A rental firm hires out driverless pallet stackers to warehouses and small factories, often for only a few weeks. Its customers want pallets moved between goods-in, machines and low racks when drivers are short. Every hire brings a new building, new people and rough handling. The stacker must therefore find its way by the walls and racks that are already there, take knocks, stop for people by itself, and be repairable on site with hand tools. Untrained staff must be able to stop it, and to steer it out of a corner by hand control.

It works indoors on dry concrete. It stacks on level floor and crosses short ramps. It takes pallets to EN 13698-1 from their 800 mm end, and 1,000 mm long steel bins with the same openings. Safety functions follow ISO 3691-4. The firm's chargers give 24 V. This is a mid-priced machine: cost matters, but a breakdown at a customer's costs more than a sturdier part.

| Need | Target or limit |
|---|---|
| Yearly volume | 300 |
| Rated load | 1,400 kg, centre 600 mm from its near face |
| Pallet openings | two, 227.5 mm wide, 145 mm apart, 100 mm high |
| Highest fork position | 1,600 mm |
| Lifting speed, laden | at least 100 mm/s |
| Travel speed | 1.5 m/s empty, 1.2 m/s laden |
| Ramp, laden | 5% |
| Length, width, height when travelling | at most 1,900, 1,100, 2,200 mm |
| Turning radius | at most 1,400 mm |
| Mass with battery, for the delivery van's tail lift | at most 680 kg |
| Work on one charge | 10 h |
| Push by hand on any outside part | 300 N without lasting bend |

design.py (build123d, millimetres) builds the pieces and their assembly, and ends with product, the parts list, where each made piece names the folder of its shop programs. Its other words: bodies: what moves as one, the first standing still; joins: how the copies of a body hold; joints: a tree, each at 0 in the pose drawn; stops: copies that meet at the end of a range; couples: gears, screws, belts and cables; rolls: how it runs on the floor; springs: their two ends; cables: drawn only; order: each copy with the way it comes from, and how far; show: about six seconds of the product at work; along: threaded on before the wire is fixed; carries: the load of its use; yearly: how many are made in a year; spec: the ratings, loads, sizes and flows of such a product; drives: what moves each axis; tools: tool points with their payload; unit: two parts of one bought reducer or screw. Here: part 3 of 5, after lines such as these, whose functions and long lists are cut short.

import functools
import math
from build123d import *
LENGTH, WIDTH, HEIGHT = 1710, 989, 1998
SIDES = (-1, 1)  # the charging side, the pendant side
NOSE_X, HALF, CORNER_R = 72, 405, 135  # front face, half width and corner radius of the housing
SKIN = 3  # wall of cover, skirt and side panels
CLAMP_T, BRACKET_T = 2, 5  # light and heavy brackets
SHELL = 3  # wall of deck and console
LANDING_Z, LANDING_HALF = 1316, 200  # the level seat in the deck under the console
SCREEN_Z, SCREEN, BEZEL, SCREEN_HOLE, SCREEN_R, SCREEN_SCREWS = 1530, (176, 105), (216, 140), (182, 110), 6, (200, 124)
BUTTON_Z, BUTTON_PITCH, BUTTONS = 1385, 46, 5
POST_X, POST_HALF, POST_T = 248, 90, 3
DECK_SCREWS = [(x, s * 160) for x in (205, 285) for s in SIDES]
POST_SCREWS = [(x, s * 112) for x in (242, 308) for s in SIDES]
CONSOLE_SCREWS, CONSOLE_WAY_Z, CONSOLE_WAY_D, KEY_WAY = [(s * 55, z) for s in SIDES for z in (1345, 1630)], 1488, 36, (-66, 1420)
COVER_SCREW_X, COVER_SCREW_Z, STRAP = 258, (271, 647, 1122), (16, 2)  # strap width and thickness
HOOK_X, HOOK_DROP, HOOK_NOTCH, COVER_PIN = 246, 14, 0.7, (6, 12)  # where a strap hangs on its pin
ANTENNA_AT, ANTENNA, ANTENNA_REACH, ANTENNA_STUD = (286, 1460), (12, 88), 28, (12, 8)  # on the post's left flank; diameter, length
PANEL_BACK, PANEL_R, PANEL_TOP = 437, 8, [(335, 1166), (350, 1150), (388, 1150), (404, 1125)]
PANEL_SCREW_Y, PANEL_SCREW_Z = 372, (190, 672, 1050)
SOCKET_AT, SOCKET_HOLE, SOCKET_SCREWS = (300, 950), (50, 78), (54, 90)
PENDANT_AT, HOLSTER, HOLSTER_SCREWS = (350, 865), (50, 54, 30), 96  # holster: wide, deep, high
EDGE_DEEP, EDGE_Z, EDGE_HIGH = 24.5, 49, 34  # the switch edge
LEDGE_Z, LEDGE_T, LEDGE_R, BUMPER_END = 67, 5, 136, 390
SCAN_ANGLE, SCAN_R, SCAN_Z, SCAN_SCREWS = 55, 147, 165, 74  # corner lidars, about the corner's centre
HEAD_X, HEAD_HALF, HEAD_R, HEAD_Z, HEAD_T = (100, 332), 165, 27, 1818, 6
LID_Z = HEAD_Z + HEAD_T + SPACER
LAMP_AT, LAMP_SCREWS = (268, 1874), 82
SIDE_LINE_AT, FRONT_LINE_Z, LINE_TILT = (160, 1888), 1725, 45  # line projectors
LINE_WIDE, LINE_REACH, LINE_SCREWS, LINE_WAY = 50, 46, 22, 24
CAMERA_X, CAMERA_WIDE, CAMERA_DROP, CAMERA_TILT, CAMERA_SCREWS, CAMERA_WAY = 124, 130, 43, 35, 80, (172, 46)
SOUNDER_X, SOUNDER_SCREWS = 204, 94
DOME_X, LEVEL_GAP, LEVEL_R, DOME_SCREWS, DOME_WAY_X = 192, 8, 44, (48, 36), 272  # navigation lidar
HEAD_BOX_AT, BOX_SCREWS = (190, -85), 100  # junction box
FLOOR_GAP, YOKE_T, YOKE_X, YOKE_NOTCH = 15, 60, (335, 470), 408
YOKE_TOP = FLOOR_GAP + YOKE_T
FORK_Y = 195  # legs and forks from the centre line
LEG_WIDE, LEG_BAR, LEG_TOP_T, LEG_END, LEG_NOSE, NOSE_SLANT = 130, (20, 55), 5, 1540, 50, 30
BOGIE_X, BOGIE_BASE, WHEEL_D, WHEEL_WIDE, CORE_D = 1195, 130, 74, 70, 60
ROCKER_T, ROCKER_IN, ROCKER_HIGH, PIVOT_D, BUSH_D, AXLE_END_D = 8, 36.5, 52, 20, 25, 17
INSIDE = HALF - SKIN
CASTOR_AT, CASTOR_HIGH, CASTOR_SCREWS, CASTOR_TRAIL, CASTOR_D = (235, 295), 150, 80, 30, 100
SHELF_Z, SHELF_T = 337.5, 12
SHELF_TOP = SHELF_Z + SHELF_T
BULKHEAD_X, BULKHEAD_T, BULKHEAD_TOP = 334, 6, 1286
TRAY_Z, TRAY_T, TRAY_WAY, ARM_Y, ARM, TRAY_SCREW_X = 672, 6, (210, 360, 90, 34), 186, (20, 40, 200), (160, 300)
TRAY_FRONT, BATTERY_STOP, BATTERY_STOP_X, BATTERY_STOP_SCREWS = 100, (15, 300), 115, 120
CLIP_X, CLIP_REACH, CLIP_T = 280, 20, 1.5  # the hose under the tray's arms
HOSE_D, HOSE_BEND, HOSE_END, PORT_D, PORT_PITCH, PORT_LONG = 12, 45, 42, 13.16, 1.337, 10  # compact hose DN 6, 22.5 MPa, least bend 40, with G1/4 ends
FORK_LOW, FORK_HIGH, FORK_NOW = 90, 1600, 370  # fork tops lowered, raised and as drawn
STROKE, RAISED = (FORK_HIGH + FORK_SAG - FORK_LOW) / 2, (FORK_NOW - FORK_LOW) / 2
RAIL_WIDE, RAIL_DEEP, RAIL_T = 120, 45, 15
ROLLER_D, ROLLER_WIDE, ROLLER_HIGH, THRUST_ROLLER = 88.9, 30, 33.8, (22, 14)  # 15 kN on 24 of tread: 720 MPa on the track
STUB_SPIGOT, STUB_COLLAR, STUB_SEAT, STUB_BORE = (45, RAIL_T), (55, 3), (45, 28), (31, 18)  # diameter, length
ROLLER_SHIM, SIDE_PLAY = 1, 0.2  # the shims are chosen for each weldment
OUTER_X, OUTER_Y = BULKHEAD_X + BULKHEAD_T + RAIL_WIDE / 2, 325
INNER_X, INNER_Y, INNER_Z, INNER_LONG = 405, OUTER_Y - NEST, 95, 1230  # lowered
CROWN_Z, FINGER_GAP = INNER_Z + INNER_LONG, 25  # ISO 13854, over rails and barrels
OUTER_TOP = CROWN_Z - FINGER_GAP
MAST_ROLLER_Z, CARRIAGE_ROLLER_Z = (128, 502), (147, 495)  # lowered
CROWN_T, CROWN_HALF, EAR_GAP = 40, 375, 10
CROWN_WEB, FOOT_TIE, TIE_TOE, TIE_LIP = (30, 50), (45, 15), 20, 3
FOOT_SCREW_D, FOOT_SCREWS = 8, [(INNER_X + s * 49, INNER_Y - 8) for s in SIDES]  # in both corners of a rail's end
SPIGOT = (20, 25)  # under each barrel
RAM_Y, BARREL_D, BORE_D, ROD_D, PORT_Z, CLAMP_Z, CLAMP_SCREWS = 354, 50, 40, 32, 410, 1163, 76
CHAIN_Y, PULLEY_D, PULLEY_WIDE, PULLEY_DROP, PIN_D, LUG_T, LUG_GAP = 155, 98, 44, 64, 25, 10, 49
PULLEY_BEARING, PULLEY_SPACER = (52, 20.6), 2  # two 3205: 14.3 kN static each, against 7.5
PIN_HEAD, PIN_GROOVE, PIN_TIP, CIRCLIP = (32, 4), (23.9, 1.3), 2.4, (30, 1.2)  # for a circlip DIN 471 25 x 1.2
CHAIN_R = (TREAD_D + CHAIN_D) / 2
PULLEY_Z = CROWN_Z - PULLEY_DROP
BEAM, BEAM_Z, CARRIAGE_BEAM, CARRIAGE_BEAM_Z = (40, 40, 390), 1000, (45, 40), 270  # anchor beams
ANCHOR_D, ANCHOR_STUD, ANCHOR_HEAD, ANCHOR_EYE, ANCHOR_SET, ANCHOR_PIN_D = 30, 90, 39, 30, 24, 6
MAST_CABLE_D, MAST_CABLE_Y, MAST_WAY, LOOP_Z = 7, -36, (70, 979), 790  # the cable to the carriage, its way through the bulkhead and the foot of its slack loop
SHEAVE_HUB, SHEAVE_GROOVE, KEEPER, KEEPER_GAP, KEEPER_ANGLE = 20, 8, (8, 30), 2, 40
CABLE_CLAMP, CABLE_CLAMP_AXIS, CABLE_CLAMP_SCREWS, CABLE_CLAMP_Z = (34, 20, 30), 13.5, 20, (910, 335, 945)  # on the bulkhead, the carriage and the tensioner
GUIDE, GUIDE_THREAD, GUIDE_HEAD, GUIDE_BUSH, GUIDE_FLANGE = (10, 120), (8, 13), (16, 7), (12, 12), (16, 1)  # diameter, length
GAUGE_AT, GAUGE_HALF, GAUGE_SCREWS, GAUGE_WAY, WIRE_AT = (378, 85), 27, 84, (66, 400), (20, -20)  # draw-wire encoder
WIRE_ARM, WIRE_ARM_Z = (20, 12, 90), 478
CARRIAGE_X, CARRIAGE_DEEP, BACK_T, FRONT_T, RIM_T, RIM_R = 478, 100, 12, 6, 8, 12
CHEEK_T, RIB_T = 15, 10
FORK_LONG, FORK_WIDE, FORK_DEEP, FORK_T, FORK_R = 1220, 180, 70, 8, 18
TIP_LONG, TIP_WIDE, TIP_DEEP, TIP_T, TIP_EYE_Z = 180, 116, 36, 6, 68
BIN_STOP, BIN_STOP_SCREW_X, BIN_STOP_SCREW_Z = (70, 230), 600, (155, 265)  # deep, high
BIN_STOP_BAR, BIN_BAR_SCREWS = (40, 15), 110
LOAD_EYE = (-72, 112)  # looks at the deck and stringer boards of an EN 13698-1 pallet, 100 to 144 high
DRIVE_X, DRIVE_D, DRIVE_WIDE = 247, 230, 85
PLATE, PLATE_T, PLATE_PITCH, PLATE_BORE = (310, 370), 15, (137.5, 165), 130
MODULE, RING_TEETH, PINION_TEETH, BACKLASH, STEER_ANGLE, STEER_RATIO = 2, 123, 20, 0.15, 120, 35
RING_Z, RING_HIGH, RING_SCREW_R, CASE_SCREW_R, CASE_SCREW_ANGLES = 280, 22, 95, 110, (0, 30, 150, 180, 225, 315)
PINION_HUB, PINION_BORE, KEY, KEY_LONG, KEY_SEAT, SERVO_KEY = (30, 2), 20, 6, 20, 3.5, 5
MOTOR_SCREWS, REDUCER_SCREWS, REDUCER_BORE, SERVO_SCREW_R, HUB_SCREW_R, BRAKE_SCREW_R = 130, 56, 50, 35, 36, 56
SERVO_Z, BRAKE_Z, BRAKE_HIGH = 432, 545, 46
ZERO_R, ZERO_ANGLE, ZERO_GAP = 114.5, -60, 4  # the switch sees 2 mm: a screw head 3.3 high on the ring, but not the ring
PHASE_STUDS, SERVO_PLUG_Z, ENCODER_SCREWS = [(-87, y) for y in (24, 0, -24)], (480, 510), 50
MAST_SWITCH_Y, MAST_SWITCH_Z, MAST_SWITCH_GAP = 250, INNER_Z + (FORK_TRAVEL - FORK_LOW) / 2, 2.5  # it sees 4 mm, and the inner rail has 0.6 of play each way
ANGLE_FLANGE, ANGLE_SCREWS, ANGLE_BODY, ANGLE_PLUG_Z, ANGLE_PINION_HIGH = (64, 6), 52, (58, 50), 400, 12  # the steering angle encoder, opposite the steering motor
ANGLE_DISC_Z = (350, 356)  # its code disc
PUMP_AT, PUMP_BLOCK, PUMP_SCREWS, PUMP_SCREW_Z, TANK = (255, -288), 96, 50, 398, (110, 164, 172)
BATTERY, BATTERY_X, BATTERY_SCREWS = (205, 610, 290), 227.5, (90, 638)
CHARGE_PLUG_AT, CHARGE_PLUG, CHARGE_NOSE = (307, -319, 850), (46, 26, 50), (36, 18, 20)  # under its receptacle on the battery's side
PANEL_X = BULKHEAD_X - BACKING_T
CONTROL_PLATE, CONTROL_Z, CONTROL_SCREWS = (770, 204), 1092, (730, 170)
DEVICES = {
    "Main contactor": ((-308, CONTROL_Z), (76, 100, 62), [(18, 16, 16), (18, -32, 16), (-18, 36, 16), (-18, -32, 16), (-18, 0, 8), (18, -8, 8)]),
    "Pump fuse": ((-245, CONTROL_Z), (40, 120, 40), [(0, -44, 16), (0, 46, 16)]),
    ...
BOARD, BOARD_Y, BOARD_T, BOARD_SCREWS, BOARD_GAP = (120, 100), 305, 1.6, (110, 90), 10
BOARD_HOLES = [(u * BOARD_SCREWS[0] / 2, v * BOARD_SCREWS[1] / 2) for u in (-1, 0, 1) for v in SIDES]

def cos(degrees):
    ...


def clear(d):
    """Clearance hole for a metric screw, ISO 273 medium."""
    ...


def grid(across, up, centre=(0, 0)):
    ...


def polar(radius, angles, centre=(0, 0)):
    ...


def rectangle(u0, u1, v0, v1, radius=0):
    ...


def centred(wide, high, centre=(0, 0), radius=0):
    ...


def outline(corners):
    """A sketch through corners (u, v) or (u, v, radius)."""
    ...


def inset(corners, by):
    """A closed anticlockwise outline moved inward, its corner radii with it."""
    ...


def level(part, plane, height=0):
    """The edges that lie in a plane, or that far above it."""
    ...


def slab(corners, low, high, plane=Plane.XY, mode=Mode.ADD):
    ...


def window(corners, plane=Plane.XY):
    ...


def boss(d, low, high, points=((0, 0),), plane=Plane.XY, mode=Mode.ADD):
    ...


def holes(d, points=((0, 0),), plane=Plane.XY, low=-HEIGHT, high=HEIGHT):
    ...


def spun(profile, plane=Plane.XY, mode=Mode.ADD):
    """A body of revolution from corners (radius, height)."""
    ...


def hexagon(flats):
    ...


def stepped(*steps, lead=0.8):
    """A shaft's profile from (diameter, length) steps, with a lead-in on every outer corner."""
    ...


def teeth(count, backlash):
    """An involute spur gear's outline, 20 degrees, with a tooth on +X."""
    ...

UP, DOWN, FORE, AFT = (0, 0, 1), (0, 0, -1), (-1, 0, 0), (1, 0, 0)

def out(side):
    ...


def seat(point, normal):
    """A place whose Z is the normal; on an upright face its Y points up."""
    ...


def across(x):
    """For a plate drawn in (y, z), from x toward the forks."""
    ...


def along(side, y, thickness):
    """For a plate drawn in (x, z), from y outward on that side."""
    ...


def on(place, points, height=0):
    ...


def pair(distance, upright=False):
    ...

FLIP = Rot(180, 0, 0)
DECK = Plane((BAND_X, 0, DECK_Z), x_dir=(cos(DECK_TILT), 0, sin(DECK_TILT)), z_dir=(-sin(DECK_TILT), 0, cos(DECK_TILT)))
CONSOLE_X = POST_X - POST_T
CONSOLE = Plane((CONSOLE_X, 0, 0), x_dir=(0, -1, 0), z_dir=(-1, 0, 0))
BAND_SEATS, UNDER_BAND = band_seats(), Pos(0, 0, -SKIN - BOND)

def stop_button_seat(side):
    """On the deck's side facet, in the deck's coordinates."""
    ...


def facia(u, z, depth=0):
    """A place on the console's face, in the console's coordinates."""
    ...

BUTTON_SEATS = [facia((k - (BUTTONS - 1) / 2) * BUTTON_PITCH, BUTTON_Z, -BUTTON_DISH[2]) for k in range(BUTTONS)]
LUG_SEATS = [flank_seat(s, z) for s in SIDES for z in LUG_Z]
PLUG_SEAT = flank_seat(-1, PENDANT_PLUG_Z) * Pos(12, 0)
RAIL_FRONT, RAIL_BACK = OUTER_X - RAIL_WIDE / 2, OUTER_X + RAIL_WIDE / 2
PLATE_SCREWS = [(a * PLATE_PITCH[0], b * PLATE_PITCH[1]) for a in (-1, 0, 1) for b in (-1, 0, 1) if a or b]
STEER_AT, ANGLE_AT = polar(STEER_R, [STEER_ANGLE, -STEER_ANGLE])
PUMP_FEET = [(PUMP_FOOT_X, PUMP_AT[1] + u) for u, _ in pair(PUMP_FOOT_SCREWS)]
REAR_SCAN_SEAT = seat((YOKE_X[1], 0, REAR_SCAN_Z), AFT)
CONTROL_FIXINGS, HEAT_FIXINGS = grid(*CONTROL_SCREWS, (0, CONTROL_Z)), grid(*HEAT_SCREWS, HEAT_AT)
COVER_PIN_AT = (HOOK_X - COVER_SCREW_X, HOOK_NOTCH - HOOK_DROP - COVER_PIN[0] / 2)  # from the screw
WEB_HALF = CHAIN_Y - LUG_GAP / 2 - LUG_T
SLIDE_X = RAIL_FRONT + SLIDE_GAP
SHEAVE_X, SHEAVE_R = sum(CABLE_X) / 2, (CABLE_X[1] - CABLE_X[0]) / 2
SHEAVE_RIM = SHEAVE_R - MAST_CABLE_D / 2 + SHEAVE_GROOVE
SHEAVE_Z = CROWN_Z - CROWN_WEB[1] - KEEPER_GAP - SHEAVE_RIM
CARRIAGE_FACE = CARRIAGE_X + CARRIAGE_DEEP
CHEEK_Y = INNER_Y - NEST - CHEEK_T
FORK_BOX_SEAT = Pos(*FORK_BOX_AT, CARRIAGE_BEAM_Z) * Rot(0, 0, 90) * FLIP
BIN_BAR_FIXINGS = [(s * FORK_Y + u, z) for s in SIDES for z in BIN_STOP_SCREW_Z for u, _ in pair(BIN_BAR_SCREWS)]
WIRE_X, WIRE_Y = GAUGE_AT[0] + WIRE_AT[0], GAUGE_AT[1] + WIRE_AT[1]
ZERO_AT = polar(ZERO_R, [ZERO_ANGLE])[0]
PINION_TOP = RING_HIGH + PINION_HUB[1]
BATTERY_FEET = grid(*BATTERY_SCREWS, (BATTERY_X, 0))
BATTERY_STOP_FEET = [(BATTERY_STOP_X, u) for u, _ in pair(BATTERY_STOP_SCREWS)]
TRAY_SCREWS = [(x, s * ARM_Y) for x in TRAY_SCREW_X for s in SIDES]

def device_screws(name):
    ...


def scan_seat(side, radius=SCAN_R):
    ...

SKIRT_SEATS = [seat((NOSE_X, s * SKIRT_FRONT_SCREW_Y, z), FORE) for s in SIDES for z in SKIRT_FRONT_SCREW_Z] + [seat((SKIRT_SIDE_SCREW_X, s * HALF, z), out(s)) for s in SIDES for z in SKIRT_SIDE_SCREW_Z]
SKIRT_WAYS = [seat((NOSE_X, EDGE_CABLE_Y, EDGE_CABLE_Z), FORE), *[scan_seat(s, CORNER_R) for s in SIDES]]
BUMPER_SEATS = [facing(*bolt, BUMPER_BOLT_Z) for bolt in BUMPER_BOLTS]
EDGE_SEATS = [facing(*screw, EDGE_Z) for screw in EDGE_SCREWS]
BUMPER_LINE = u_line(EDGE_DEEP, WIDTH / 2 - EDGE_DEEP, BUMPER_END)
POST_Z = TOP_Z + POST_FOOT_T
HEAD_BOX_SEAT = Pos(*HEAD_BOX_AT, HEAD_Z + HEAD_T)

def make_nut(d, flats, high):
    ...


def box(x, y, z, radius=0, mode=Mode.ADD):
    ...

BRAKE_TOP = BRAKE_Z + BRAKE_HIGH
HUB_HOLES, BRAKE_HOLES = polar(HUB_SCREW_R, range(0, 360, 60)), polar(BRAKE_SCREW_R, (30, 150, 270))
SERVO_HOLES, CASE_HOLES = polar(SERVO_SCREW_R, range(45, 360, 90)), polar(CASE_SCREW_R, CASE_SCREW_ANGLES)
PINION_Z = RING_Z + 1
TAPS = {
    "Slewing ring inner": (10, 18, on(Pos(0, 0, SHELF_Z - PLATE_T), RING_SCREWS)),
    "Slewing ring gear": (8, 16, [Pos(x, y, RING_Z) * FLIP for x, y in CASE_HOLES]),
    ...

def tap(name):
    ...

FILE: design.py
def make_traction_motor():
    with BuildPart() as motor:
        slab(centred(150, 150, radius=8), SHELF_Z, SHELF_Z + 14)
        spun([(0, SHELF_Z - 5), (PLATE_BORE / 2 - 1, SHELF_Z - 5), (PLATE_BORE / 2 - 0.05, SHELF_Z - 4), (PLATE_BORE / 2 - 0.05, SHELF_Z), (0, SHELF_Z)])
        boss(150, SHELF_Z + 14, BRAKE_Z)
        box((-100, -60), (-38, 38), (425, 490), 5)
        boss(14, 490, 498, PHASE_STUDS)
        holes(25.1)
        holes(89, low=384.9, high=510.1)
        holes(clear(10), grid(MOTOR_SCREWS, MOTOR_SCREWS))
        tap("Traction motor")
    return motor.part


def make_traction_rotor():
    with BuildPart() as rotor:
        spun([(0, 300), (12.5, 300), (12.5, 385), (44, 385), (44, 510), (12.5, 510), (12.5, BRAKE_Z), (0, BRAKE_Z)])
        slab(hexagon(16), 274, 300)
        slab(hexagon(16), BRAKE_Z, BRAKE_Z + 16)
        boss(10, BRAKE_Z + 16, BRAKE_TOP - 1)
    return rotor.part


def make_brake():
    with BuildPart() as brake:
        spun([(14, BRAKE_Z), (63.5, BRAKE_Z), (63.5, BRAKE_TOP - 2), (61.5, BRAKE_TOP), (8, BRAKE_TOP), (8, BRAKE_Z + 17), (14, BRAKE_Z + 17), (14, BRAKE_Z + 14.2), (48, BRAKE_Z + 14.2), (48, BRAKE_Z + 5.8), (14, BRAKE_Z + 5.8)])
        boss(9, -68, -60, [(0, BRAKE_Z + 23)], Plane.XZ)
        box((-6, 6), (-104, -61), (BRAKE_Z + 26, BRAKE_Z + 32), 3)  # hand release, for towing
        boss(10, BRAKE_Z + 32, BRAKE_Z + 66, [(0, -98)])
        holes(clear(6), BRAKE_HOLES)
        tap("Brake")
    return brake.part


def make_brake_disc():
    with BuildPart() as disc:
        boss(95, BRAKE_Z + 6, BRAKE_Z + 14)
        slab(hexagon(16), BRAKE_Z, BRAKE_TOP, mode=Mode.SUBTRACT)
    return disc.part


def make_traction_encoder():
    with BuildPart() as encoder:
        slab(centred(ENCODER_SCREWS + 10, 20, radius=8), 0, 3)
        spun([(0, 0), (20, 0), (20, 20, 3), (0, 20)])
        boss(9, -27, -18, [(0, 11)], Plane.XZ)
        holes(clear(4), pair(ENCODER_SCREWS))
    return encoder.part


def make_steering_reducer():
    """Its nose carries the output bearings down to the pinion, 14 from the middle of the mesh."""
    nose, pilot = PINION_Z + PINION_TOP + 1, REDUCER_BORE / 2 - 0.02
    with BuildPart() as reducer:
        slab(centred(70, 70, radius=6), SHELF_Z, SHELF_Z + 10)
        spun([(0, nose), (pilot - 2, nose), (pilot - 1, nose + 1), (pilot - 1, SHELF_Z - PLATE_T), (pilot, SHELF_Z - PLATE_T + 2), (pilot, SHELF_Z), (0, SHELF_Z)])
        boss(62, SHELF_Z + 10, SERVO_Z - 22)
        slab(centred(62, 62, radius=5), SERVO_Z - 22, SERVO_Z, Plane(Rot(0, 0, 45)))
        holes(25.1, high=350)
        holes(45, low=349.9, high=395.1)
        holes(24.1, low=395)
        holes(clear(6), grid(REDUCER_SCREWS, REDUCER_SCREWS))
        tap("Steering reducer")
    return reducer.part


KEY_Z = PINION_Z + 2


def make_reducer_output():
    shoulder = PINION_Z + PINION_TOP
    with BuildPart() as shaft:
        spun([(0, PINION_Z + 0.3), (PINION_BORE / 2 - 0.6, PINION_Z + 0.3), (PINION_BORE / 2 - 0.01, PINION_Z + 1), (PINION_BORE / 2 - 0.01, shoulder), (12.5, shoulder), (12.5, 350), (22, 350), (22, 395), (6.2, 395), (6.2, 379.8), (0, 379.8)])
        box((PINION_BORE / 2 - KEY_SEAT, PINION_BORE), (-KEY / 2, KEY / 2), (KEY_Z, KEY_Z + KEY_LONG), mode=Mode.SUBTRACT)
        tap("Reducer output")
    return shaft.part


def make_reducer_sun():
    with BuildPart() as sun:
        spun([(0, 380), (6, 380), (6, 396), (12, 396), (12, SERVO_Z - 2), (7, SERVO_Z - 2), (7, 406), (0, 406)])
        box((0, 9.3), (-SERVO_KEY / 2, SERVO_KEY / 2), (406, SERVO_Z), mode=Mode.SUBTRACT)
    return sun.part


def make_steering_motor():
    with BuildPart() as motor:
        slab(centred(60, 60, radius=5), SERVO_Z, SERVO_Z + 8)
        slab(polar(29 / cos(22.5), [22.5 + 45 * k for k in range(8)]), SERVO_Z + 8, SERVO_Z + 97)
        box((22, 34), (-10, 10), (SERVO_PLUG_Z[0] - 12, SERVO_PLUG_Z[1] + 12), 2)
        boss(11, 33, 41, [(0, z) for z in SERVO_PLUG_Z], Plane.YZ)
        holes(14.1, high=SERVO_Z + 85)
        holes(31, low=SERVO_Z + 14.9, high=SERVO_Z + 70.1)
        holes(clear(5), SERVO_HOLES, high=SERVO_Z + 8)
    return motor.part


def make_steering_rotor():
    with BuildPart() as rotor:
        boss(14, 406, SERVO_Z + 84)
        box((0, 9), (-SERVO_KEY / 2, SERVO_KEY / 2), (408, 428))  # its key
        boss(30, SERVO_Z + 15, SERVO_Z + 70)
    return rotor.part


def make_angle_encoder():
    nose, pilot, foot = RING_Z + RING_HIGH + 4, REDUCER_BORE / 2 - 0.02, SHELF_Z - PLATE_T + 2
    top, radius = SHELF_Z + ANGLE_BODY[1], ANGLE_BODY[0] / 2
    with BuildPart() as encoder:
        slab(centred(ANGLE_FLANGE[0], ANGLE_FLANGE[0], radius=5), SHELF_Z, SHELF_Z + ANGLE_FLANGE[1])
        spun([(0, nose), (15, nose), (15, foot), (pilot - 1, foot), (pilot, foot + 2), (pilot, SHELF_Z), (radius, SHELF_Z), (radius, top, 3), (0, top)])
        boss(12, top, ANGLE_PLUG_Z)
        holes(10.1, high=ANGLE_DISC_Z[0])
        holes(31, low=ANGLE_DISC_Z[0] - 0.1, high=ANGLE_DISC_Z[1] + 0.1)
        holes(clear(5), grid(ANGLE_SCREWS, ANGLE_SCREWS))
    return encoder.part


def make_angle_pinion():
    """The encoder's shaft with its code disc and its measuring pinion, which passes the pilot bore and meshes with the slewing ring."""
    low = RING_Z + (RING_HIGH - ANGLE_PINION_HIGH) / 2
    with BuildPart() as pinion:
        extrude(Plane.XY.offset(low) * teeth(PINION_TEETH, BACKLASH), ANGLE_PINION_HIGH, dir=UP)
        boss(10, low, ANGLE_DISC_Z[0])
        boss(30, *ANGLE_DISC_Z)
    return pinion.part


def make_barrel_sensor():
    """M12 x 1, its face at the origin."""
    with BuildPart() as sensor:
        spun([(0, 0), (5.5, 0), (6, -0.5), (6, -40), (4, -40), (4, -48), (0, -48)])
    return sensor.part


# ---- Castors ----
def make_castor_top():
    with BuildPart() as top:
        slab(centred(110, 110, radius=10), CASTOR_HIGH - 6, CASTOR_HIGH)
        spun([(0, 124), (18, 124), (18, 129.9), (12, 129.9), (12, 138), (38, 138), (38, CASTOR_HIGH - 6), (0, CASTOR_HIGH - 6)])
        holes(clear(10), grid(CASTOR_SCREWS, CASTOR_SCREWS))
    return top.part

CASTOR_AXLE = Plane((CASTOR_TRAIL, 0, CASTOR_D / 2), x_dir=(1, 0, 0), z_dir=(0, 1, 0))


def make_castor_fork():
    with BuildPart() as fork:
        boss(78, 116, 137.9)
        for s in SIDES:
            slab([(-20, 120), (-30, 100, 10), (CASTOR_TRAIL - 14, CASTOR_D / 2 - 14, 10), (CASTOR_TRAIL + 16, CASTOR_D / 2 - 14, 10), (20, 120)], 25.5 * s + min(0, 6 * s), 25.5 * s + max(0, 6 * s), Plane.XZ)
        boss(30, -26, 26, [(-16, 108)], Plane.XZ)  # polyurethane spring
        boss(15, -32, 32, plane=CASTOR_AXLE)
        holes(24.1, low=123.8)
        holes(36.2, low=123.8, high=130)
    return fork.part


def make_castor_wheel():
    with BuildPart() as wheel:
        spun([(7.55, -25.3), (16, -25.3), (16, -18), (36, -18), (38, -25), (CASTOR_D / 2, -25, 5), (CASTOR_D / 2, 25, 5), (38, 25), (36, 18), (16, 18), (16, 25.3), (7.55, 25.3)])
    return wheel.part


# ---- Lift ----
PISTON_Z, PISTON_HIGH = 355, 30  # over the yoke, lowered
BARREL_PORT, PORT_FLATS, PORT_SEAL = 55, 19, (14, 18.7, 1.5)  # from the barrel's axis to its port's face, ISO 1179-1
ADAPTER_LONG, BANJO_WIDE, BANJO_HEAD, ELBOW_HALF = 20, 14, 7, 11
SEAL_STEPS = (0, PORT_SEAL[2] + ADAPTER_LONG, 2 * PORT_SEAL[2] + ADAPTER_LONG + BANJO_WIDE)  # the three seals, from the port's face
ELBOW_REACH, BANJO_GRIP = SEAL_STEPS[2] - BANJO_WIDE / 2, BANJO_WIDE + 2 * PORT_SEAL[2]
BREATHER_Z, BREATHER_REACH = (1233, 1268), 33  # vents the room over the piston


def make_cylinder_barrel():
    long, port, vent, cap = (z - YOKE_TOP for z in (OUTER_TOP, PORT_Z, *BREATHER_Z))
    with BuildPart() as barrel:
        spun([(0, -SPIGOT[1]), (SPIGOT[0] / 2 - 1, -SPIGOT[1]), (SPIGOT[0] / 2, 1 - SPIGOT[1]), (SPIGOT[0] / 2, 0), (BARREL_D / 2, 0), (BARREL_D / 2, long - 2), (BARREL_D / 2 - 2, long), (ROD_D / 2 + 0.05, long), (ROD_D / 2 + 0.05, PISTON_Z + STROKE + PISTON_HIGH),
              (BORE_D / 2, PISTON_Z + STROKE + PISTON_HIGH), (BORE_D / 2, PISTON_Z), (8, PISTON_Z), (8, port - 6), (0, port - 6)])
        slab([(u, v + port) for u, v in hexagon(PORT_FLATS)], -BARREL_PORT, -20, Plane.YZ)  # hose-burst valve
        holes(PORT_D, [(0, port)], Plane.YZ, high=PORT_LONG + 2 - BARREL_PORT)
        holes(6, [(0, port)], Plane.YZ, high=0)
        boss(16, -BREATHER_REACH - 8, -BORE_D / 2 - 1, [(0, vent)], Plane.YZ)
        spun([(0, 0), (5, 0), (5, cap - vent - 14), (7, cap - vent - 14), (7, cap - vent, 3), (0, cap - vent)], Plane((-BREATHER_REACH, 0, vent)))
        holes(4, [(0, vent)], Plane.YZ, -BREATHER_REACH - 3, 0)
        holes(3, [(-BREATHER_REACH, 0)], low=vent)
        tap("Cylinder barrel")
    return barrel.part


def make_cylinder_rod():
    long = CROWN_Z - YOKE_TOP - PISTON_Z
    with BuildPart() as rod:
        boss(ROD_D, -long, 0)
        boss(BORE_D - 0.1, -long, PISTON_HIGH - long)
        tap("Cylinder rod")
    return rod.part


THRUST_AXIS = Plane((0, 0, ROLLER_HIGH - THRUST_ROLLER[0] / 2), x_dir=(0, 1, 0), z_dir=(1, 0, 0))
RING_EDGE = 0.8  # the outer ring over the hub's foot
RACE_R, RACE_Z = 29.5, RING_EDGE + ROLLER_WIDE / 2


def make_roller_hub():
    """The inner ring, with the carrier and pin of the thrust roller."""
    bore, deep, top = STUB_SEAT[0] / 2, STUB_SEAT[1] - ROLLER_SHIM + 0.5, ROLLER_HIGH - 2.3
    carrier, foot = STUB_BORE[0] / 2 - 0.5, deep - STUB_BORE[1]
    with BuildPart() as hub:
        spun([(bore + 1, 0), (RACE_R, 0), (RACE_R, RACE_Z - 3), (RACE_R + 2, RACE_Z), (RACE_R, RACE_Z + 3), (RACE_R, top), (0, top), (0, foot), (carrier, foot), (carrier, deep), (bore, deep), (bore, 1)])
        slab(centred(THRUST_ROLLER[1] + 0.2, THRUST_ROLLER[0] + 0.6), ROLLER_HIGH - THRUST_ROLLER[0] - 0.5, top, mode=Mode.SUBTRACT)
        boss(8, -carrier + 2, carrier - 2, plane=THRUST_AXIS)
    return hub.part


def make_roller_ring():
    bore, top = RACE_R + 0.05, RING_EDGE + ROLLER_WIDE
    with BuildPart() as ring:
        spun([(bore, RING_EDGE), (ROLLER_D / 2, RING_EDGE, 2.5), (ROLLER_D / 2, top, 2.5), (bore, top), (bore, RACE_Z + 3.05), (RACE_R + 2.08, RACE_Z), (bore, RACE_Z - 3.05)])
    return ring.part


def make_thrust_roller():
    """Runs on the rail's web."""
    radius, half = THRUST_ROLLER[0] / 2, THRUST_ROLLER[1] / 2
    with BuildPart() as roller:
        spun([(4.05, -half), (radius, -half, 1), (radius, half, 1), (4.05, half)])
    return roller.part


def make_pulley_bearing(outer):
    (d, wide), play = PULLEY_BEARING, 0.05 * outer
    r, edge, lead = (d + PIN_D) / 4 - 3 + play, (d if outer else PIN_D) / 2, -1 if outer else 1
    with BuildPart() as ring:
        spun([(edge, 1), (edge + lead, 0), (r, 0), (r, wide / 2 - 3), (r + 2, wide / 2), (r, wide / 2 + 3), (r, wide), (edge + lead, wide), (edge, wide - 1)])
    return ring.part


def make_sheave_hub():
    half = SHEAVE_HUB / 2
    with BuildPart() as hub:
        spun([(4, -half), (10, -half), (10, -2), (12, 0), (10, 2), (10, half), (4, half)])
    return hub.part


def make_cable_sheave():
    root, rim, groove = SHEAVE_R - MAST_CABLE_D / 2, SHEAVE_RIM, MAST_CABLE_D / 2 + 0.5
    half = [(10.05, 2.05), (10.05, 8), (18, 8), (20, 3), (root - 6, 3), (root - 3, 8), (rim, 8), (rim, groove + 1.5), (root, groove, 3)]
    with BuildPart() as sheave:
        spun([(12.1, 0), *half, *[(p[0], -p[1], *p[2:]) for p in half[::-1]]])
    return sheave.part


def make_cable_clamp():
    with BuildPart() as clamp:
        slab(centred(*CABLE_CLAMP[:2], radius=4), 0, CABLE_CLAMP[2])
        holes(MAST_CABLE_D, [(0, CABLE_CLAMP_AXIS)], Plane.XZ)
        holes(clear(5), pair(CABLE_CLAMP_SCREWS))
    return clamp.part


def make_tensioner_pin():
    """ISO 7379, standing on its head."""
    with BuildPart() as pin:
        spun(stepped(GUIDE_HEAD, (GUIDE[0] - 0.03, GUIDE[1]), GUIDE_THREAD, lead=0.3))
        slab(hexagon(5), 0, 4, mode=Mode.SUBTRACT)
    return pin.part


def make_tensioner_bush():
    """The spring stands on its flange, at z = 0."""
    bore, seat_r, long = GUIDE[0] / 2 + 0.05, GUIDE_BUSH[0] / 2 + 0.03, GUIDE_BUSH[1]
    rim, flange = GUIDE_FLANGE[0] / 2, GUIDE_FLANGE[1]
    with BuildPart() as bush:
        spun([(bore, 0), (bore, 0.3 - long), (bore + 0.3, -long), (seat_r - 0.3, -long), (seat_r, 0.8 - long), (seat_r, -flange), (rim, -flange), (rim, 0)])
    return bush.part


def port_stud(long):
    spun([(0, 0), (PORT_D / 2, 0), (PORT_D / 2, 1 - long), (PORT_D / 2 - 1, -long), (0, -long)])


def make_port_adapter():
    """Brings the barrel's port through the bulkhead, far enough for a socket or spanner on its hexagon."""
    with BuildPart() as adapter:
        slab(hexagon(PORT_FLATS), 0, ADAPTER_LONG)
        port_stud(PORT_SEAL[2] + PORT_LONG)
        holes(PORT_D, low=ADAPTER_LONG - PORT_LONG - 2)
        holes(6)
    return adapter.part


def make_hose_elbow():
    """A banjo, about its bolt; its nipple points up."""
    with BuildPart() as elbow:
        slab(centred(2 * ELBOW_HALF, 2 * ELBOW_HALF, radius=3), -BANJO_WIDE / 2, BANJO_WIDE / 2, Plane.YZ)
        boss(PORT_D, ELBOW_HALF, ELBOW_HALF + PORT_LONG + 1)
        holes(PORT_D + 0.2, plane=Plane.YZ)
        holes(17, plane=Plane.YZ, low=-3.5, high=3.5)
        holes(5, low=0)
    return elbow.part


def make_banjo_bolt():
    """It takes a ring spanner from the side, with the side panel off."""
    with BuildPart() as bolt:
        slab(hexagon(PORT_FLATS), 0, BANJO_HEAD)
        port_stud(BANJO_GRIP + PORT_LONG)
        holes(6, high=4 - BANJO_GRIP / 2)
        holes(4, [(0, -BANJO_GRIP / 2)], Plane.XZ)
    return bolt.part


def make_hose_end():
    """A swivel nut and its crimped ferrule."""
    with BuildPart() as end:
        add(make_nut(PORT_D, 19, 15))
        spun([(2.5, PORT_LONG), (8, PORT_LONG), (8, HOSE_END - 1), (7, HOSE_END), (2.5, HOSE_END)])
    return end.part


BLOCK_Z = (352, 427)
PUMP_PORTS = [(-38, -72), (17, 64)]  # G1/4 nipples, up to PORT_Z, to the left and the right cylinder
PUMP_STUDS, PUMP_COIL, VALVE_COIL, SEAT_COIL = [(-63, 555), (-79, 530)], (-75, 12, 586), (-12, 77, 414), (-5, -86, 427)


def make_valve_block():
    half, foot = PUMP_BLOCK / 2, PORT_Z - PORT_LONG - 1
    with BuildPart() as block:
        slab(centred(PUMP_BLOCK, PUMP_BLOCK, radius=3), *BLOCK_Z)
        for x, y in PUMP_PORTS:
            box((x - 9, x + 9), sorted((y / 2, y + math.copysign(10, y))), (378, foot), 3)
        boss(PORT_D, foot, PORT_Z, PUMP_PORTS)
        holes(5, PUMP_PORTS, low=foot - 10)
        boss(36, -100, -half, [(VALVE_COIL[0], 388)], Plane.XZ)  # proportional lowering valve with its pressure compensator
        boss(10, 400, VALVE_COIL[2], [VALVE_COIL[:2]])
        boss(30, half, 96, [(SEAT_COIL[0], 404)], Plane.XZ)  # seat valve
        boss(10, 412, SEAT_COIL[2], [SEAT_COIL[:2]])
        slab([(u + 15, v + 372) for u, v in hexagon(19)], half, half + 22, Plane.XZ)  # relief valve
        tap("Valve block")
    return block.part


def make_pump_motor():
    with BuildPart() as motor:
        spun([(0, BLOCK_Z[1]), (46, BLOCK_Z[1]), (57, BLOCK_Z[1] + 14), (57, 600), (54, 600), (54, 618, 8), (0, 618)])
        box((-92, -45), (-30, 30), (505, 580), 5)  # start contactor
        boss(14, 29, 36, PUMP_STUDS, Plane.XZ)
        boss(8, 580, PUMP_COIL[2], [PUMP_COIL[:2]])
    return motor.part


def make_oil_tank():
    with BuildPart() as tank:
        slab(centred(*TANK[:2], (12, 0), 14), BLOCK_Z[0] - TANK[2], BLOCK_Z[0])
        fillet(level(tank.part, Plane.XY, BLOCK_Z[0] - TANK[2]), 10)
        boss(22, BLOCK_Z[0], BLOCK_Z[0] + 14, [(54, 67)])  # filler and breather, reached from the front
    return tank.part


def make_height_encoder():
    with BuildPart() as gauge:
        box((-15, 15), (-GAUGE_SCREWS / 2 - 9, GAUGE_SCREWS / 2 + 9), (0, 4), 4)
        slab(rectangle(-GAUGE_HALF, GAUGE_HALF, 0, 70, 8), -30, 30, Plane.XZ)
        boss(10, 62, 80, [WIRE_AT])
        holes(clear(5), pair(GAUGE_SCREWS, True))
    return gauge.part


# ---- Electrics ----
BATTERY_PLUGS = {"plus": (170, -200), "pump plus": (170, -245), "pump": (176, -280), "inverter": (204, 280), "converter": (190, -120), "bus": (150, 117)}
SOCKET_PINS = (-20, 0, 20)  # minus, plus and pilot
BATTERY_TOP = TRAY_Z + TRAY_T + BATTERY[2]


def make_battery():
    long, wide, high = BATTERY
    x, y, z = Vector(CHARGE_PLUG_AT) - Vector(BATTERY_X, 0, TRAY_Z + TRAY_T)
    with BuildPart() as battery:
        slab(centred(long, wide, radius=6), 0, high - 24)
        slab(centred(long + 3, wide + 3, radius=7), high - 24, high)
        slab(centred(BATTERY_SCREWS[0] + 40, BATTERY_SCREWS[1] + 22, radius=6), 0, 4)
        boss(18, high, high + 10, [(u - BATTERY_X, v) for u, v in BATTERY_PLUGS.values()])
        slab(centred(CHARGE_PLUG[0] - 2, CHARGE_PLUG[1] + 4, (x, y + 1), 2), z, z + CHARGE_PLUG[2])  # receptacle
        slab(centred(*CHARGE_NOSE[:2], (x, y), 2), z, z + CHARGE_NOSE[2] + 1, mode=Mode.SUBTRACT)
        for s in SIDES:  # two handles to draw it out, two eyes to hoist it
            slab(centred(70, 140, (-long / 2, s * 170), 14), 130, 144)
            slab(rectangle(-long / 2 - 25, -long / 2, s * 170 - 58, s * 170 + 58), 130, 144, mode=Mode.SUBTRACT)
            slab(centred(60, 36, (s * wide / 2, high - 50), 12), -3, 3, Plane.YZ)
            holes(16, [(s * (wide / 2 + 14), high - 50)], Plane.YZ, -3, 3)
        holes(clear(6), grid(*BATTERY_SCREWS))
    return battery.part


def make_device(name):
    """A case with two mounting flanges and its keyed sockets, standing on its back."""
    (y, z), (wide, high, deep), sockets = DEVICES[name]
    with BuildPart() as device:
        slab(centred(wide, high + 30, radius=4), 0, 3)
        slab(centred(wide, high, radius=4), 3, deep)
        chamfer(level(device.part, Plane.XY, deep), 2)
        for u, v, d in sockets:
            boss(d, deep - 2, deep + 8, [(-u, v)])
        holes(clear(5), [(y - u, v - z) for u, v in device_screws(name)])
    return device.part


BOX_SOCKETS, BOX_HIGH = [(u, v) for v in (-12, 12) for u in (-30, -10, 10, 30)], 32


def make_junction_box():
    with BuildPart() as junction:
        slab(centred(BOX_SCREWS + 14, 22, radius=6), 0, 3)
        slab(centred(84, 48, radius=5), 0, BOX_HIGH - 7)
        boss(13, BOX_HIGH - 7, BOX_HIGH, BOX_SOCKETS)
        holes(clear(5), pair(BOX_SCREWS))
    return junction.part


def make_grommet(bore, hole, wall):
    """Its groove lies from z = 0 down through the wall."""
    lip, r = hole / 2 + min(wall / 4, 1.2), hole / 2
    with BuildPart() as grommet:
        spun([(bore / 2, 2), (lip - 1, 2), (lip, 0), (r, 0), (r, -wall), (lip, -wall), (lip - 1, -wall - 2), (bore / 2, -wall - 2)])
    return grommet.part


def make_edge_trim(size, wall):
    """Lines an oblong cable way, from z = 0 down through the wall."""
    way = centred(*size, radius=12)
    with BuildPart() as trim:
        slab(inset(way, -1.2), -wall - 1.5, 1.5)
        slab(inset(way, -2), -wall, 0, mode=Mode.SUBTRACT)
        slab(way, -wall, 0)
        window(inset(way, 1.5))
    return trim.part


def make_charging_plug():
    with BuildPart() as plug:
        slab(centred(*CHARGE_PLUG[:2], radius=3), -CHARGE_PLUG[2], 0)
        slab(centred(*CHARGE_NOSE[:2], radius=2), 0, CHARGE_NOSE[2])
    return plug.part


def make_charging_socket():
    with BuildPart() as socket:
        slab(centred(66, 102, radius=5), 0, 3)
        slab(centred(SOCKET_HOLE[0] - 2, SOCKET_HOLE[1] - 2, radius=6), -38, 0)
        slab(centred(40, 68, radius=5), -22, 3, mode=Mode.SUBTRACT)
        holes(clear(4), grid(*SOCKET_SCREWS))
    return socket.part


def make_socket_pin():
    with BuildPart() as pin:
        spun([(0, 0), (5, 0), (5, 19, 4), (0, 19)])
    return pin.part


def make_switch_edge():
    section = [(0, -EDGE_HIGH / 2), (EDGE_DEEP, -EDGE_HIGH / 2, 15), (EDGE_DEEP, EDGE_HIGH / 2, 15), (0, EDGE_HIGH / 2)]
    with BuildLine(Plane.XY.offset(EDGE_Z)) as path:
        FilletPolyline(*BUMPER_LINE, radius=LEDGE_R)
    with BuildPart() as edge:
        sweep(Plane((*BUMPER_LINE[0], EDGE_Z), x_dir=(0, 1, 0), z_dir=(1, 0, 0)) * outline(section), path.line)
        tap("Switch edge")
    return edge.part


def make_lidar():
    """Z out from its mounting face; the optics point along -Y."""
    with BuildPart() as lidar:
        slab(centred(SCAN_SCREWS + 14, 44, radius=5), 0, 4)
        slab(rectangle(-30, 30, 0, 62, 7), -25, 25, Plane.XZ)
        spun([(0, 25), (28, 25), (28, 31), (25, 32), (23, 58), (26, 59), (26, 70, 4), (0, 70)], Plane.XZ.shift_origin((0, 0, 33)))
        box((-17, 17), (-7, 7), (61.4, 63), 3, Mode.SUBTRACT)
        holes(clear(5), pair(SCAN_SCREWS))
    return lidar.part


DOME_Z = LID_Z + HEAD_T + LEVEL_GAP + HEAD_T


def make_navigation_lidar():
    with BuildPart() as lidar:
        slab(centred(65, 65, radius=9), 0, 18)
        spun([(0, 18), (31, 18), (25, 31), (0, 31)])
        boss(12, 30, 42, [(0, 11)], Plane.YZ)
        tap("Navigation lidar")
    return lidar.part


def make_lidar_dome():
    with BuildPart() as dome:
        spun([(0, 31), (22, 31), (22, HEIGHT - DOME_Z, 20), (0, HEIGHT - DOME_Z)])
    return dome.part


def make_camera():
    with BuildPart() as camera:
        slab(centred(48, 48, radius=7), -CAMERA_WIDE / 2, CAMERA_WIDE / 2, Plane.YZ)
        slab(centred(108, 26, radius=10), 23, 25, mode=Mode.SUBTRACT)
        holes(14, [(-36, 0), (0, 0), (36, 0)], low=21)
        boss(10, -30, -23, [(CAMERA_WAY[1], 0)])
        tap("Camera")
    return camera.part


def make_projector():
    with BuildPart() as projector:
        slab(centred(46, 46, radius=3), -LINE_WIDE / 2, LINE_WIDE / 2, Plane.YZ)
        boss(8, -28, -22)
        tap("Projector")
    return projector.part


def make_projector_lens():
    with BuildPart() as lens:
        slab(centred(44, 30, radius=10), 23, 28)
        fillet(level(lens.part, Plane.XY, 28), 3)
    return lens.part


def make_lamp():
    with BuildPart() as lamp:
        slab(centred(96, 96, radius=7), 0, 6)
        boss(95, 6, 16)
        holes(90, low=12)
        holes(clear(4), grid(LAMP_SCREWS, LAMP_SCREWS))
    return lamp.part


def make_lamp_lens():
    with BuildPart() as lens:
        spun([(0, 12), (45, 12), (45, 16), (44, 36, 14), (0, 40)])
    return lens.part


def make_sounder():
    with BuildPart() as sounder:
        slab(centred(18, SOUNDER_SCREWS + 12, radius=7), 0, 3)
        spun([(0, 0), (40, 0), (39, 18, 5), (0, 18)])
        holes(6, [(0, 0), *polar(18, range(0, 360, 60))], low=14)
        holes(clear(4), pair(SOUNDER_SCREWS, True))
    return sounder.part


def make_antenna():
    """Z out from the post; its rod is folded down."""
    (d, long), (stud, deep) = ANTENNA, ANTENNA_STUD
    with BuildPart() as antenna:
        boss(stud, -deep, 0)
        slab(hexagon(14), 0, 4)
        boss(d - 2, 4, ANTENNA_REACH)
        spun([(0, -8), (d / 2, -8, 3), (d / 2, 24), (d / 2 - 1, long, 4), (0, long)], Plane.XZ.shift_origin((0, 0, ANTENNA_REACH)))
    return antenna.part


SCREEN_DEEP = 38
SCREEN_SOCKETS = [(9, -42), *[((k - (BUTTONS - 1) / 2) * 36, -12) for k in range(BUTTONS - 1)]]


def make_screen():
    with BuildPart() as screen:
        slab(centred(*BEZEL, radius=8), 0, 8)
        chamfer(level(screen.part, Plane.XY, 8), 2)
        slab(centred(SCREEN_HOLE[0] - 3, SCREEN_HOLE[1] - 3, radius=6), 6 - SCREEN_DEEP, 0)
        boss(9, -SCREEN_DEEP, 7 - SCREEN_DEEP, SCREEN_SOCKETS)
        slab(centred(SCREEN[0] + 3, SCREEN[1] + 3), 5, 8, mode=Mode.SUBTRACT)
        tap("Screen")
    return screen.part


def make_screen_glass():
    with BuildPart() as glass:
        slab(centred(*SCREEN), 5, 7)
    return glass.part


BUTTON_DEEP = 38


def make_button():
    with BuildPart() as button:
        spun([(0, -BUTTON_DEEP), (9, -BUTTON_DEEP), (9, -16), (11, -16), (11, 0), (14.5, 0), (14.5, 3), (12, 6), (10, 6), (10, 4), (9, 4), (9, 7, 1.5), (0, 7.5)])
    return button.part


def make_key_switch():
    with BuildPart() as switch:
        add(make_button())
        slab([(-4, 6), (4, 6), (4, 14), (11, 18, 3), (11, 36, 8), (-11, 36, 8), (-11, 18, 3), (-4, 14)], -1.2, 1.2, Plane.YZ)
    return switch.part


def make_stop_button():
    with BuildPart() as button:
        spun([(0, -BUTTON_DEEP), (9, -BUTTON_DEEP), (9, -16), (11, -16), (11, 0), (30, 0), (30, 2), (16, 4), (14, 13), (0, 13)])
    return button.part


def make_stop_mushroom():
    with BuildPart() as cap:
        spun([(0, 13), (9, 13), (9, 19), (20, 21), (20, 31, 6), (0, 33)])
    return cap.part


def make_pendant_socket():
    with BuildPart() as socket:
        spun([(0, -18), (8, -18), (8, 0), (11, 0), (11, 4), (13, 4), (13, 22), (7, 30), (5, 40), (0, 40)])
    return socket.part


PENDANT_FOOT = (0, -108, 27)


def make_pendant():
    top = HOLSTER[2] / 2
    with BuildPart() as pendant:
        slab([(top, 2), (top + 3, 2), (top + 12, 12), (top + 92, 12, 8), (top + 92, 44, 8), (top + 62, 76, 8), (top, 70, 6)], -42, 42, Plane.YZ)
        loft([Plane.XZ.offset(-y) * outline(centred(wide, deep, (0, PENDANT_FOOT[2]), 12)) for y, wide, deep in ((PENDANT_FOOT[1], 36, 38), (top + 1, 47, 49))])
        boss(16, 60, 80, grid(36, 26, (0, top + 32)))
        spun([(0, 0), (8, 0), (8, 6), (13, 7), (13, 15, 4), (0, 16)], Plane((42, top + 58, 40), z_dir=(1, 0, 0)))  # its stop button
    return pendant.part


# ======== Where the copies stand ========
MAST, CARRIAGE, DRIVE = Pos(0, 0, RAISED), Pos(0, 0, 2 * RAISED), Pos(DRIVE_X, 0, 0)
TURNED = {-1: Rot(0, 0, 180), 1: Rot(0, 0, 0)}  # a piece drawn for the +Y side
STEER = DRIVE * Pos(*STEER_AT)
PINION_PHASE = (STEER_ANGLE + 180 + 180 / PINION_TEETH) % (360 / PINION_TEETH)
PINION, ANGLE_ENCODER = STEER * Rot(0, 0, PINION_PHASE), DRIVE * Pos(*ANGLE_AT)
SERVO = STEER * Rot(0, 0, 135)
PUMP = Pos(*PUMP_AT)
LEGS = [s * FORK_Y for s in SIDES]
WHEELS = [seat((BOGIE_X + u, y, WHEEL_D / 2), out(1)) for y in LEGS for u, _ in pair(BOGIE_BASE)]
ROCKERS = [seat((BOGIE_X, y + s * ROCKER_IN, WHEEL_D / 2), out(s)) for y in LEGS for s in SIDES]
WHEEL_BEARINGS = [wheel * Pos(0, 0, z) for wheel in WHEELS for z in (-WHEEL_WIDE / 2, WHEEL_WIDE / 2 - 14)]
PIN_ENDS = [seat((BOGIE_X, s * (FORK_Y - LEG_WIDE / 2), WHEEL_D / 2), out(-s)) for s in SIDES]
CASTORS = [Pos(CASTOR_AT[0], s * CASTOR_AT[1]) for s in SIDES]
STUBS = [MAST * seat((OUTER_X, s * (INNER_Y - STUB_SPIGOT[1]), z), out(s)) for s in SIDES for z in MAST_ROLLER_Z]
STUBS += [CARRIAGE * seat((INNER_X, s * (CHEEK_Y + CHEEK_T - STUB_SPIGOT[1]), z), out(s)) for s in SIDES for z in CARRIAGE_ROLLER_Z]
ROLLERS = [stub * Pos(0, 0, STUB_SPIGOT[1] + STUB_COLLAR[1] + ROLLER_SHIM) for stub in STUBS]
PULLEYS = [MAST * Plane((INNER_X, s * CHAIN_Y, PULLEY_Z), x_dir=(1, 0, 0), z_dir=out(-1)).location for s in SIDES]
LUGS = [pulley * Pos(0, 0, s * (LUG_GAP + LUG_T) / 2) for pulley in PULLEYS for s in SIDES]
PULLEY_BEARINGS = [pulley * Pos(0, 0, z) for pulley in PULLEYS for z in (-PULLEY_WIDE / 2, PULLEY_WIDE / 2 - PULLEY_BEARING[1])]
SHIMS = [pulley * Pos(0, 0, z) for pulley in PULLEYS for z in (-PULLEY_WIDE / 2 - PULLEY_SPACER, PULLEY_WIDE / 2)]
PULLEY_PINS = [MAST * seat((INNER_X, s * (WEB_HALF - PIN_HEAD[1]), PULLEY_Z), out(s)) for s in SIDES]
SHEAVE = MAST * seat((SHEAVE_X, MAST_CABLE_Y, SHEAVE_Z), out(1))
CABLE_CLAMPS = [seat((RAIL_FRONT, MAST_WAY[0], CABLE_CLAMP_Z[0]), AFT), CARRIAGE * seat((CARRIAGE_X, MAST_CABLE_Y, CABLE_CLAMP_Z[1]), FORE), seat((SLIDE_X + BRACKET_T, MAST_CABLE_Y, CABLE_CLAMP_Z[2]), AFT)]
ANCHOR_SEATS = [Pos(INNER_X - CHAIN_R, s * CHAIN_Y, BEAM_Z) for s in SIDES] + [CARRIAGE * Pos(INNER_X + CHAIN_R, s * CHAIN_Y, CARRIAGE_BEAM_Z) for s in SIDES]
EYES = [place * Pos(0, 0, ANCHOR_STUD + ANCHOR_EYE - ANCHOR_SET) for place in ANCHOR_SEATS]
GAUGE, WIRE_STUD = Pos(*GAUGE_AT, SHELF_TOP), CARRIAGE * Pos(WIRE_X, WIRE_Y, WIRE_ARM_Z - WIRE_ARM[1] / 2) * FLIP
BIN_STOPS = [Pos(CARRIAGE_FACE, y, FORK_NOW) for y in LEGS]
COVER_LUGS = [along(s, INSIDE - BULKHEAD_T, BULKHEAD_T) * Pos(COVER_SCREW_X, z) for s in SIDES for z in COVER_SCREW_Z]
COVER_SEATS = [seat((COVER_SCREW_X, s * HALF, z), out(s)) for s in SIDES for z in COVER_SCREW_Z]
COVER_PINS = [seat((HOOK_X, s * INSIDE, z + COVER_PIN_AT[1]), out(-s)) for s in SIDES for z in COVER_SCREW_Z[::2]]
PORTS = [seat((OUTER_X - BARREL_PORT, s * RAM_Y, PORT_Z), FORE) for s in SIDES]
PORT_SEALS = [port * Pos(0, 0, step) for step in SEAL_STEPS for port in PORTS]
ELBOWS = [Pos(OUTER_X - BARREL_PORT - ELBOW_REACH, s * RAM_Y, PORT_Z) for s in SIDES]
HOSE_ENDS = [place * Rot(0, 0, 30) for place in on(PUMP, PUMP_PORTS, PORT_Z - PORT_LONG) + [elbow * Pos(0, 0, ELBOW_HALF + 1) for elbow in ELBOWS]]
WEB_IN = FORK_WIDE / 2 - FORK_T  # a fork's inner half width
HOSE_Z = TRAY_Z - ARM[1] - CLIP_T - HOSE_D / 2
CLIPS = [Pos(CLIP_X, s * ARM_Y, TRAY_Z - ARM[1]) * FLIP for s in SIDES]
LIDARS = [*[scan_seat(s) for s in SIDES], REAR_SCAN_SEAT * Rot(0, 0, 180)]
FORK_EYES = [CARRIAGE * seat(point, AFT) for point in [*[(LENGTH, y, TIP_EYE_Z) for y in LEGS], (CARRIAGE_FACE, *LOAD_EYE)]]
ZERO_SWITCH = DRIVE * Pos(*ZERO_AT, RING_Z + RING_HIGH + ZERO_GAP) * FLIP
SWITCH_LUG = seat((BULKHEAD_X, MAST_SWITCH_Y, MAST_SWITCH_Z), AFT)
MAST_SWITCH = seat((INNER_X - RAIL_WIDE / 2 - MAST_SWITCH_GAP, MAST_SWITCH_Y, MAST_SWITCH_Z), AFT)
SENSOR_NUTS = [*[eye * Pos(0, 0, -wall) * FLIP for eye, wall in zip(FORK_EYES, (TIP_T, TIP_T, FRONT_T))], DRIVE * Pos(*ZERO_AT, SHELF_Z), SWITCH_LUG * FLIP]
BOXES = [HEAD_BOX_SEAT, CARRIAGE * FORK_BOX_SEAT]
BOARD_SEAT = seat((PANEL_X - BOARD_GAP, BOARD_Y, CONTROL_Z), FORE)
SOCKET = seat((SOCKET_AT[0], -HALF, SOCKET_AT[1]), out(-1))
HOLSTER_SEAT = seat((PENDANT_AT[0], HALF, PENDANT_AT[1] - HOLSTER[2] / 2), out(1))
STOPS = [DECK.location * stop_button_seat(s).location for s in SIDES]
KNOBS = [CONSOLE.location * place for place in BUTTON_SEATS]
DISPLAY, PLUG = CONSOLE.location * facia(0, SCREEN_Z), CONSOLE.location * PLUG_SEAT
ANTENNA_SEAT = seat((ANTENNA_AT[0], -POST_HALF, ANTENNA_AT[1]), out(-1))
LAMPS = [seat((LAMP_AT[0], s * HEAD_HALF, LAMP_AT[1]), out(s)) for s in SIDES]
LINE_BRACKETS = [*[seat((SIDE_LINE_AT[0], s * HEAD_HALF, SIDE_LINE_AT[1]), out(s)) for s in SIDES], seat((POST_X, 0, FRONT_LINE_Z), FORE)]
PROJECTORS = [place * Pos(0, 0, LINE_REACH) * Rot(LINE_TILT, 0, 0) for place in LINE_BRACKETS]
CAMERA_BRACKET = Pos(CAMERA_X, 0, HEAD_Z) * Rot(0, 0, 90) * FLIP
CAMERA = CAMERA_BRACKET * Pos(0, 0, CAMERA_DROP) * Rot(90 - CAMERA_TILT, 0, 0)
SOUNDER, DOME = Pos(SOUNDER_X, 0, HEAD_Z) * FLIP, Pos(DOME_X, 0, DOME_Z)
LEAD_WAYS = [*[place * Pos(0, LINE_WAY) for place in LINE_BRACKETS], *SKIRT_WAYS]
PLATE_WAYS = [Pos(*CAMERA_WAY, HEAD_Z + HEAD_T), Pos(DOME_WAY_X, 0, LID_Z + HEAD_T), seat((BULKHEAD_X, *GAUGE_WAY), FORE), seat((CONSOLE_X, *KEY_WAY), FORE)]
BEHIND = Pos(0, 0, -SKIN) * FLIP  # the inner face of a 3 mm wall
NUT_SEATS = {  # weld nuts in the thin sheet of head, post, console and cover straps, where no spanner reaches
    4: [p for lamp in LAMPS for p in on(lamp, grid(LAMP_SCREWS, LAMP_SCREWS))],
    5: [p for place in LINE_BRACKETS for p in on(place, pair(LINE_SCREWS))] + [CONSOLE.location * place * Pos(0, 0, -SHELL - 0.05) for place in LUG_SEATS],
    6: [seat((POST_X, y, z), FORE) for y, z in CONSOLE_SCREWS] + [place * Pos(0, 0, -BULKHEAD_T - STRAP[1]) for place in COVER_SEATS],
}

def device_seat(name):
    return seat((PANEL_X, *DEVICES[name][0]), FORE)


def over(name, place, thickness):
    """Screws that pass through that thickness into a bought unit's tapped holes."""
    return [place * hole * Pos(0, 0, thickness) for hole in TAPS[name][2]]


def upon(x, points):
    return [seat((x, y, z), FORE) for y, z in points]


# name: standard, diameter, length, places. All are fitted with medium threadlocker
SCREWS = {
    "Castor screw": ("ISO4762", 10, 16, [p * FLIP for castor in CASTORS for p in on(castor, grid(CASTOR_SCREWS, CASTOR_SCREWS), CASTOR_HIGH - 6)]),
    "Bogie screw": ("ISO7380", 8, 16, [end * Pos(0, 0, 2) for end in PIN_ENDS]),
    "Drive plate screw": ("ISO4762", 12, 25, on(DRIVE, PLATE_SCREWS, SHELF_TOP)),
    "Slewing ring screw": ("ISO4762", 10, 30, over("Slewing ring inner", DRIVE, PLATE_T)),
    "Gear case screw": ("ISO4762", 8, 25, over("Slewing ring gear", DRIVE, 12)),
    "Zero screw": ("ISO7380", 6, 8, on(DRIVE, [ZERO_AT], RING_Z + RING_HIGH)),
    "Wheel screw": ("ISO4762", 10, 25, over("Wheel hub", DRIVE, 12)),
    "Motor screw": ("ISO4762", 10, 25, on(DRIVE, grid(MOTOR_SCREWS, MOTOR_SCREWS), SHELF_Z + 14)),
    "Brake screw": ("ISO4762", 6, 55, over("Traction motor", DRIVE, BRAKE_HIGH)),
    "Encoder screw": ("ISO7380", 4, 10, over("Brake", DRIVE, 3)),
    "Reducer screw": ("ISO4762", 6, 20, on(STEER, grid(REDUCER_SCREWS, REDUCER_SCREWS), SHELF_Z + 10)),
    "Angle encoder screw": ("ISO4762", 5, 16, on(ANGLE_ENCODER, grid(ANGLE_SCREWS, ANGLE_SCREWS), SHELF_Z + ANGLE_FLANGE[1])),
    "Servo screw": ("ISO4762", 5, 16, over("Steering reducer", STEER, 8)),
    "Pinion screw": ("ISO7380", 8, 16, over("Reducer output", PINION, 3.3)),
    "Pump foot screw": ("ISO4762", 10, 16, on(Pos(), PUMP_FEET, SHELF_TOP + BRACKET_T)),
    "Pump screw": ("ISO4762", 10, 20, over("Valve block", PUMP, BRACKET_T)),
    "Tray screw": ("ISO10642", 6, 16, on(Pos(), TRAY_SCREWS, TRAY_Z + TRAY_T)),
    "Battery screw": ("ISO4762", 6, 10, on(Pos(), BATTERY_FEET, TRAY_Z + TRAY_T + 4)),
    "Battery stop screw": ("ISO4762", 6, 20, on(Pos(), BATTERY_STOP_FEET, TRAY_Z + TRAY_T + BATTERY_STOP[0])),
    "Backing screw": ("ISO7380", 6, 14, upon(PANEL_X, CONTROL_FIXINGS + HEAT_FIXINGS)),
    "Device screw": ("ISO7380", 5, 10, upon(PANEL_X - 3, [at for name in DEVICES for at in device_screws(name)])),
    "Board screw": ("ISO7380", 3, 6, on(BOARD_SEAT, BOARD_HOLES, BOARD_T)),
    "Barrel screw": ("ISO10642", 10, 50, [Pos(OUTER_X, s * RAM_Y, FLOOR_GAP) * FLIP for s in SIDES]),
    "Rod screw": ("ISO10642", 10, 55, on(MAST, [(OUTER_X, s * RAM_Y) for s in SIDES], CROWN_Z + CROWN_T)),
    "Tie screw": ("ISO10642", FOOT_SCREW_D, 30, [MAST * Pos(x, s * y, INNER_Z - FOOT_TIE[1]) * FLIP for s in SIDES for x, y in FOOT_SCREWS]),
    "Clamp screw": ("ISO4762", 6, 12, [seat((OUTER_X + u, s * (OUTER_Y + CLAMP_T), CLAMP_Z), out(s)) for s in SIDES for u, _ in pair(CLAMP_SCREWS)]),
    "Sheave screw": ("ISO7380", 8, 25, [SHEAVE * Pos(0, 0, SHEAVE_HUB / 2 + LUG_T)]),
    "Cable clamp screw": ("ISO4762", 5, 35, [p for place in CABLE_CLAMPS for p in on(place, pair(CABLE_CLAMP_SCREWS), CABLE_CLAMP[2])]),
    "Bin stop screw": ("ISO7380", 6, 12, [CARRIAGE * seat((BIN_STOP_SCREW_X, y + s * FORK_WIDE / 2, z), out(s)) for y in LEGS for s in SIDES for z in BIN_STOP_SCREW_Z]),
    "Bin bar screw": ("ISO4762", 6, 50, on(CARRIAGE * across(CARRIAGE_FACE), BIN_BAR_FIXINGS, BIN_STOP_BAR[0])),
    "Clip screw": ("ISO7380", 6, 10, [clip * Pos(0, 0, CLIP_T) for clip in CLIPS]),
    "Height encoder screw": ("ISO4762", 5, 12, on(GAUGE, pair(GAUGE_SCREWS, True), 4)),
    "Box screw": ("ISO7380", 5, 8, [p for place in BOXES for p in on(place, pair(BOX_SCREWS), 3)]),
    "Panel screw": ("ISO4762", 6, 10, [seat((PANEL_BACK, s * PANEL_SCREW_Y, z), AFT) for s in SIDES for z in PANEL_SCREW_Z]),
    "Cover screw": ("ISO7380", 6, 16, COVER_SEATS),
    "Band screw": ("ISO7380", 5, 12, BAND_SEATS),
    "Socket screw": ("ISO7380", 4, 12, on(SOCKET, grid(*SOCKET_SCREWS), 3)),
    "Holster screw": ("ISO7380", 5, 12, on(HOLSTER_SEAT, pair(HOLSTER_SCREWS), CLAMP_T)),
    "Skirt screw": ("ISO7380", 8, 12, SKIRT_SEATS),
    "Bumper screw": ("ISO4762", 8, 20, [place * BEHIND for place in BUMPER_SEATS]),
    "Edge screw": ("ISO7380", 5, 10, [place * BEHIND for place in EDGE_SEATS]),
    "Lidar screw": ("ISO7380", 5, 10, [p for place in LIDARS for p in on(place, pair(SCAN_SCREWS), 4)]),
    "Post screw": ("ISO4762", 10, 20, on(Pos(), POST_SCREWS, POST_Z)),
    "Deck screw": ("ISO7380", 6, 16, on(Pos(), DECK_SCREWS, LANDING_Z + 1.6)),
    "Console back screw": ("ISO7380", 6, 12, upon(CONSOLE_X, CONSOLE_SCREWS)),
    "Console screw": ("ISO7380", 5, 12, [CONSOLE.location * place * Pos(0, 0, 1) for place in LUG_SEATS]),
    "Screen screw": ("ISO7380", 4, 10, over("Screen", DISPLAY, SHELL + 1)),
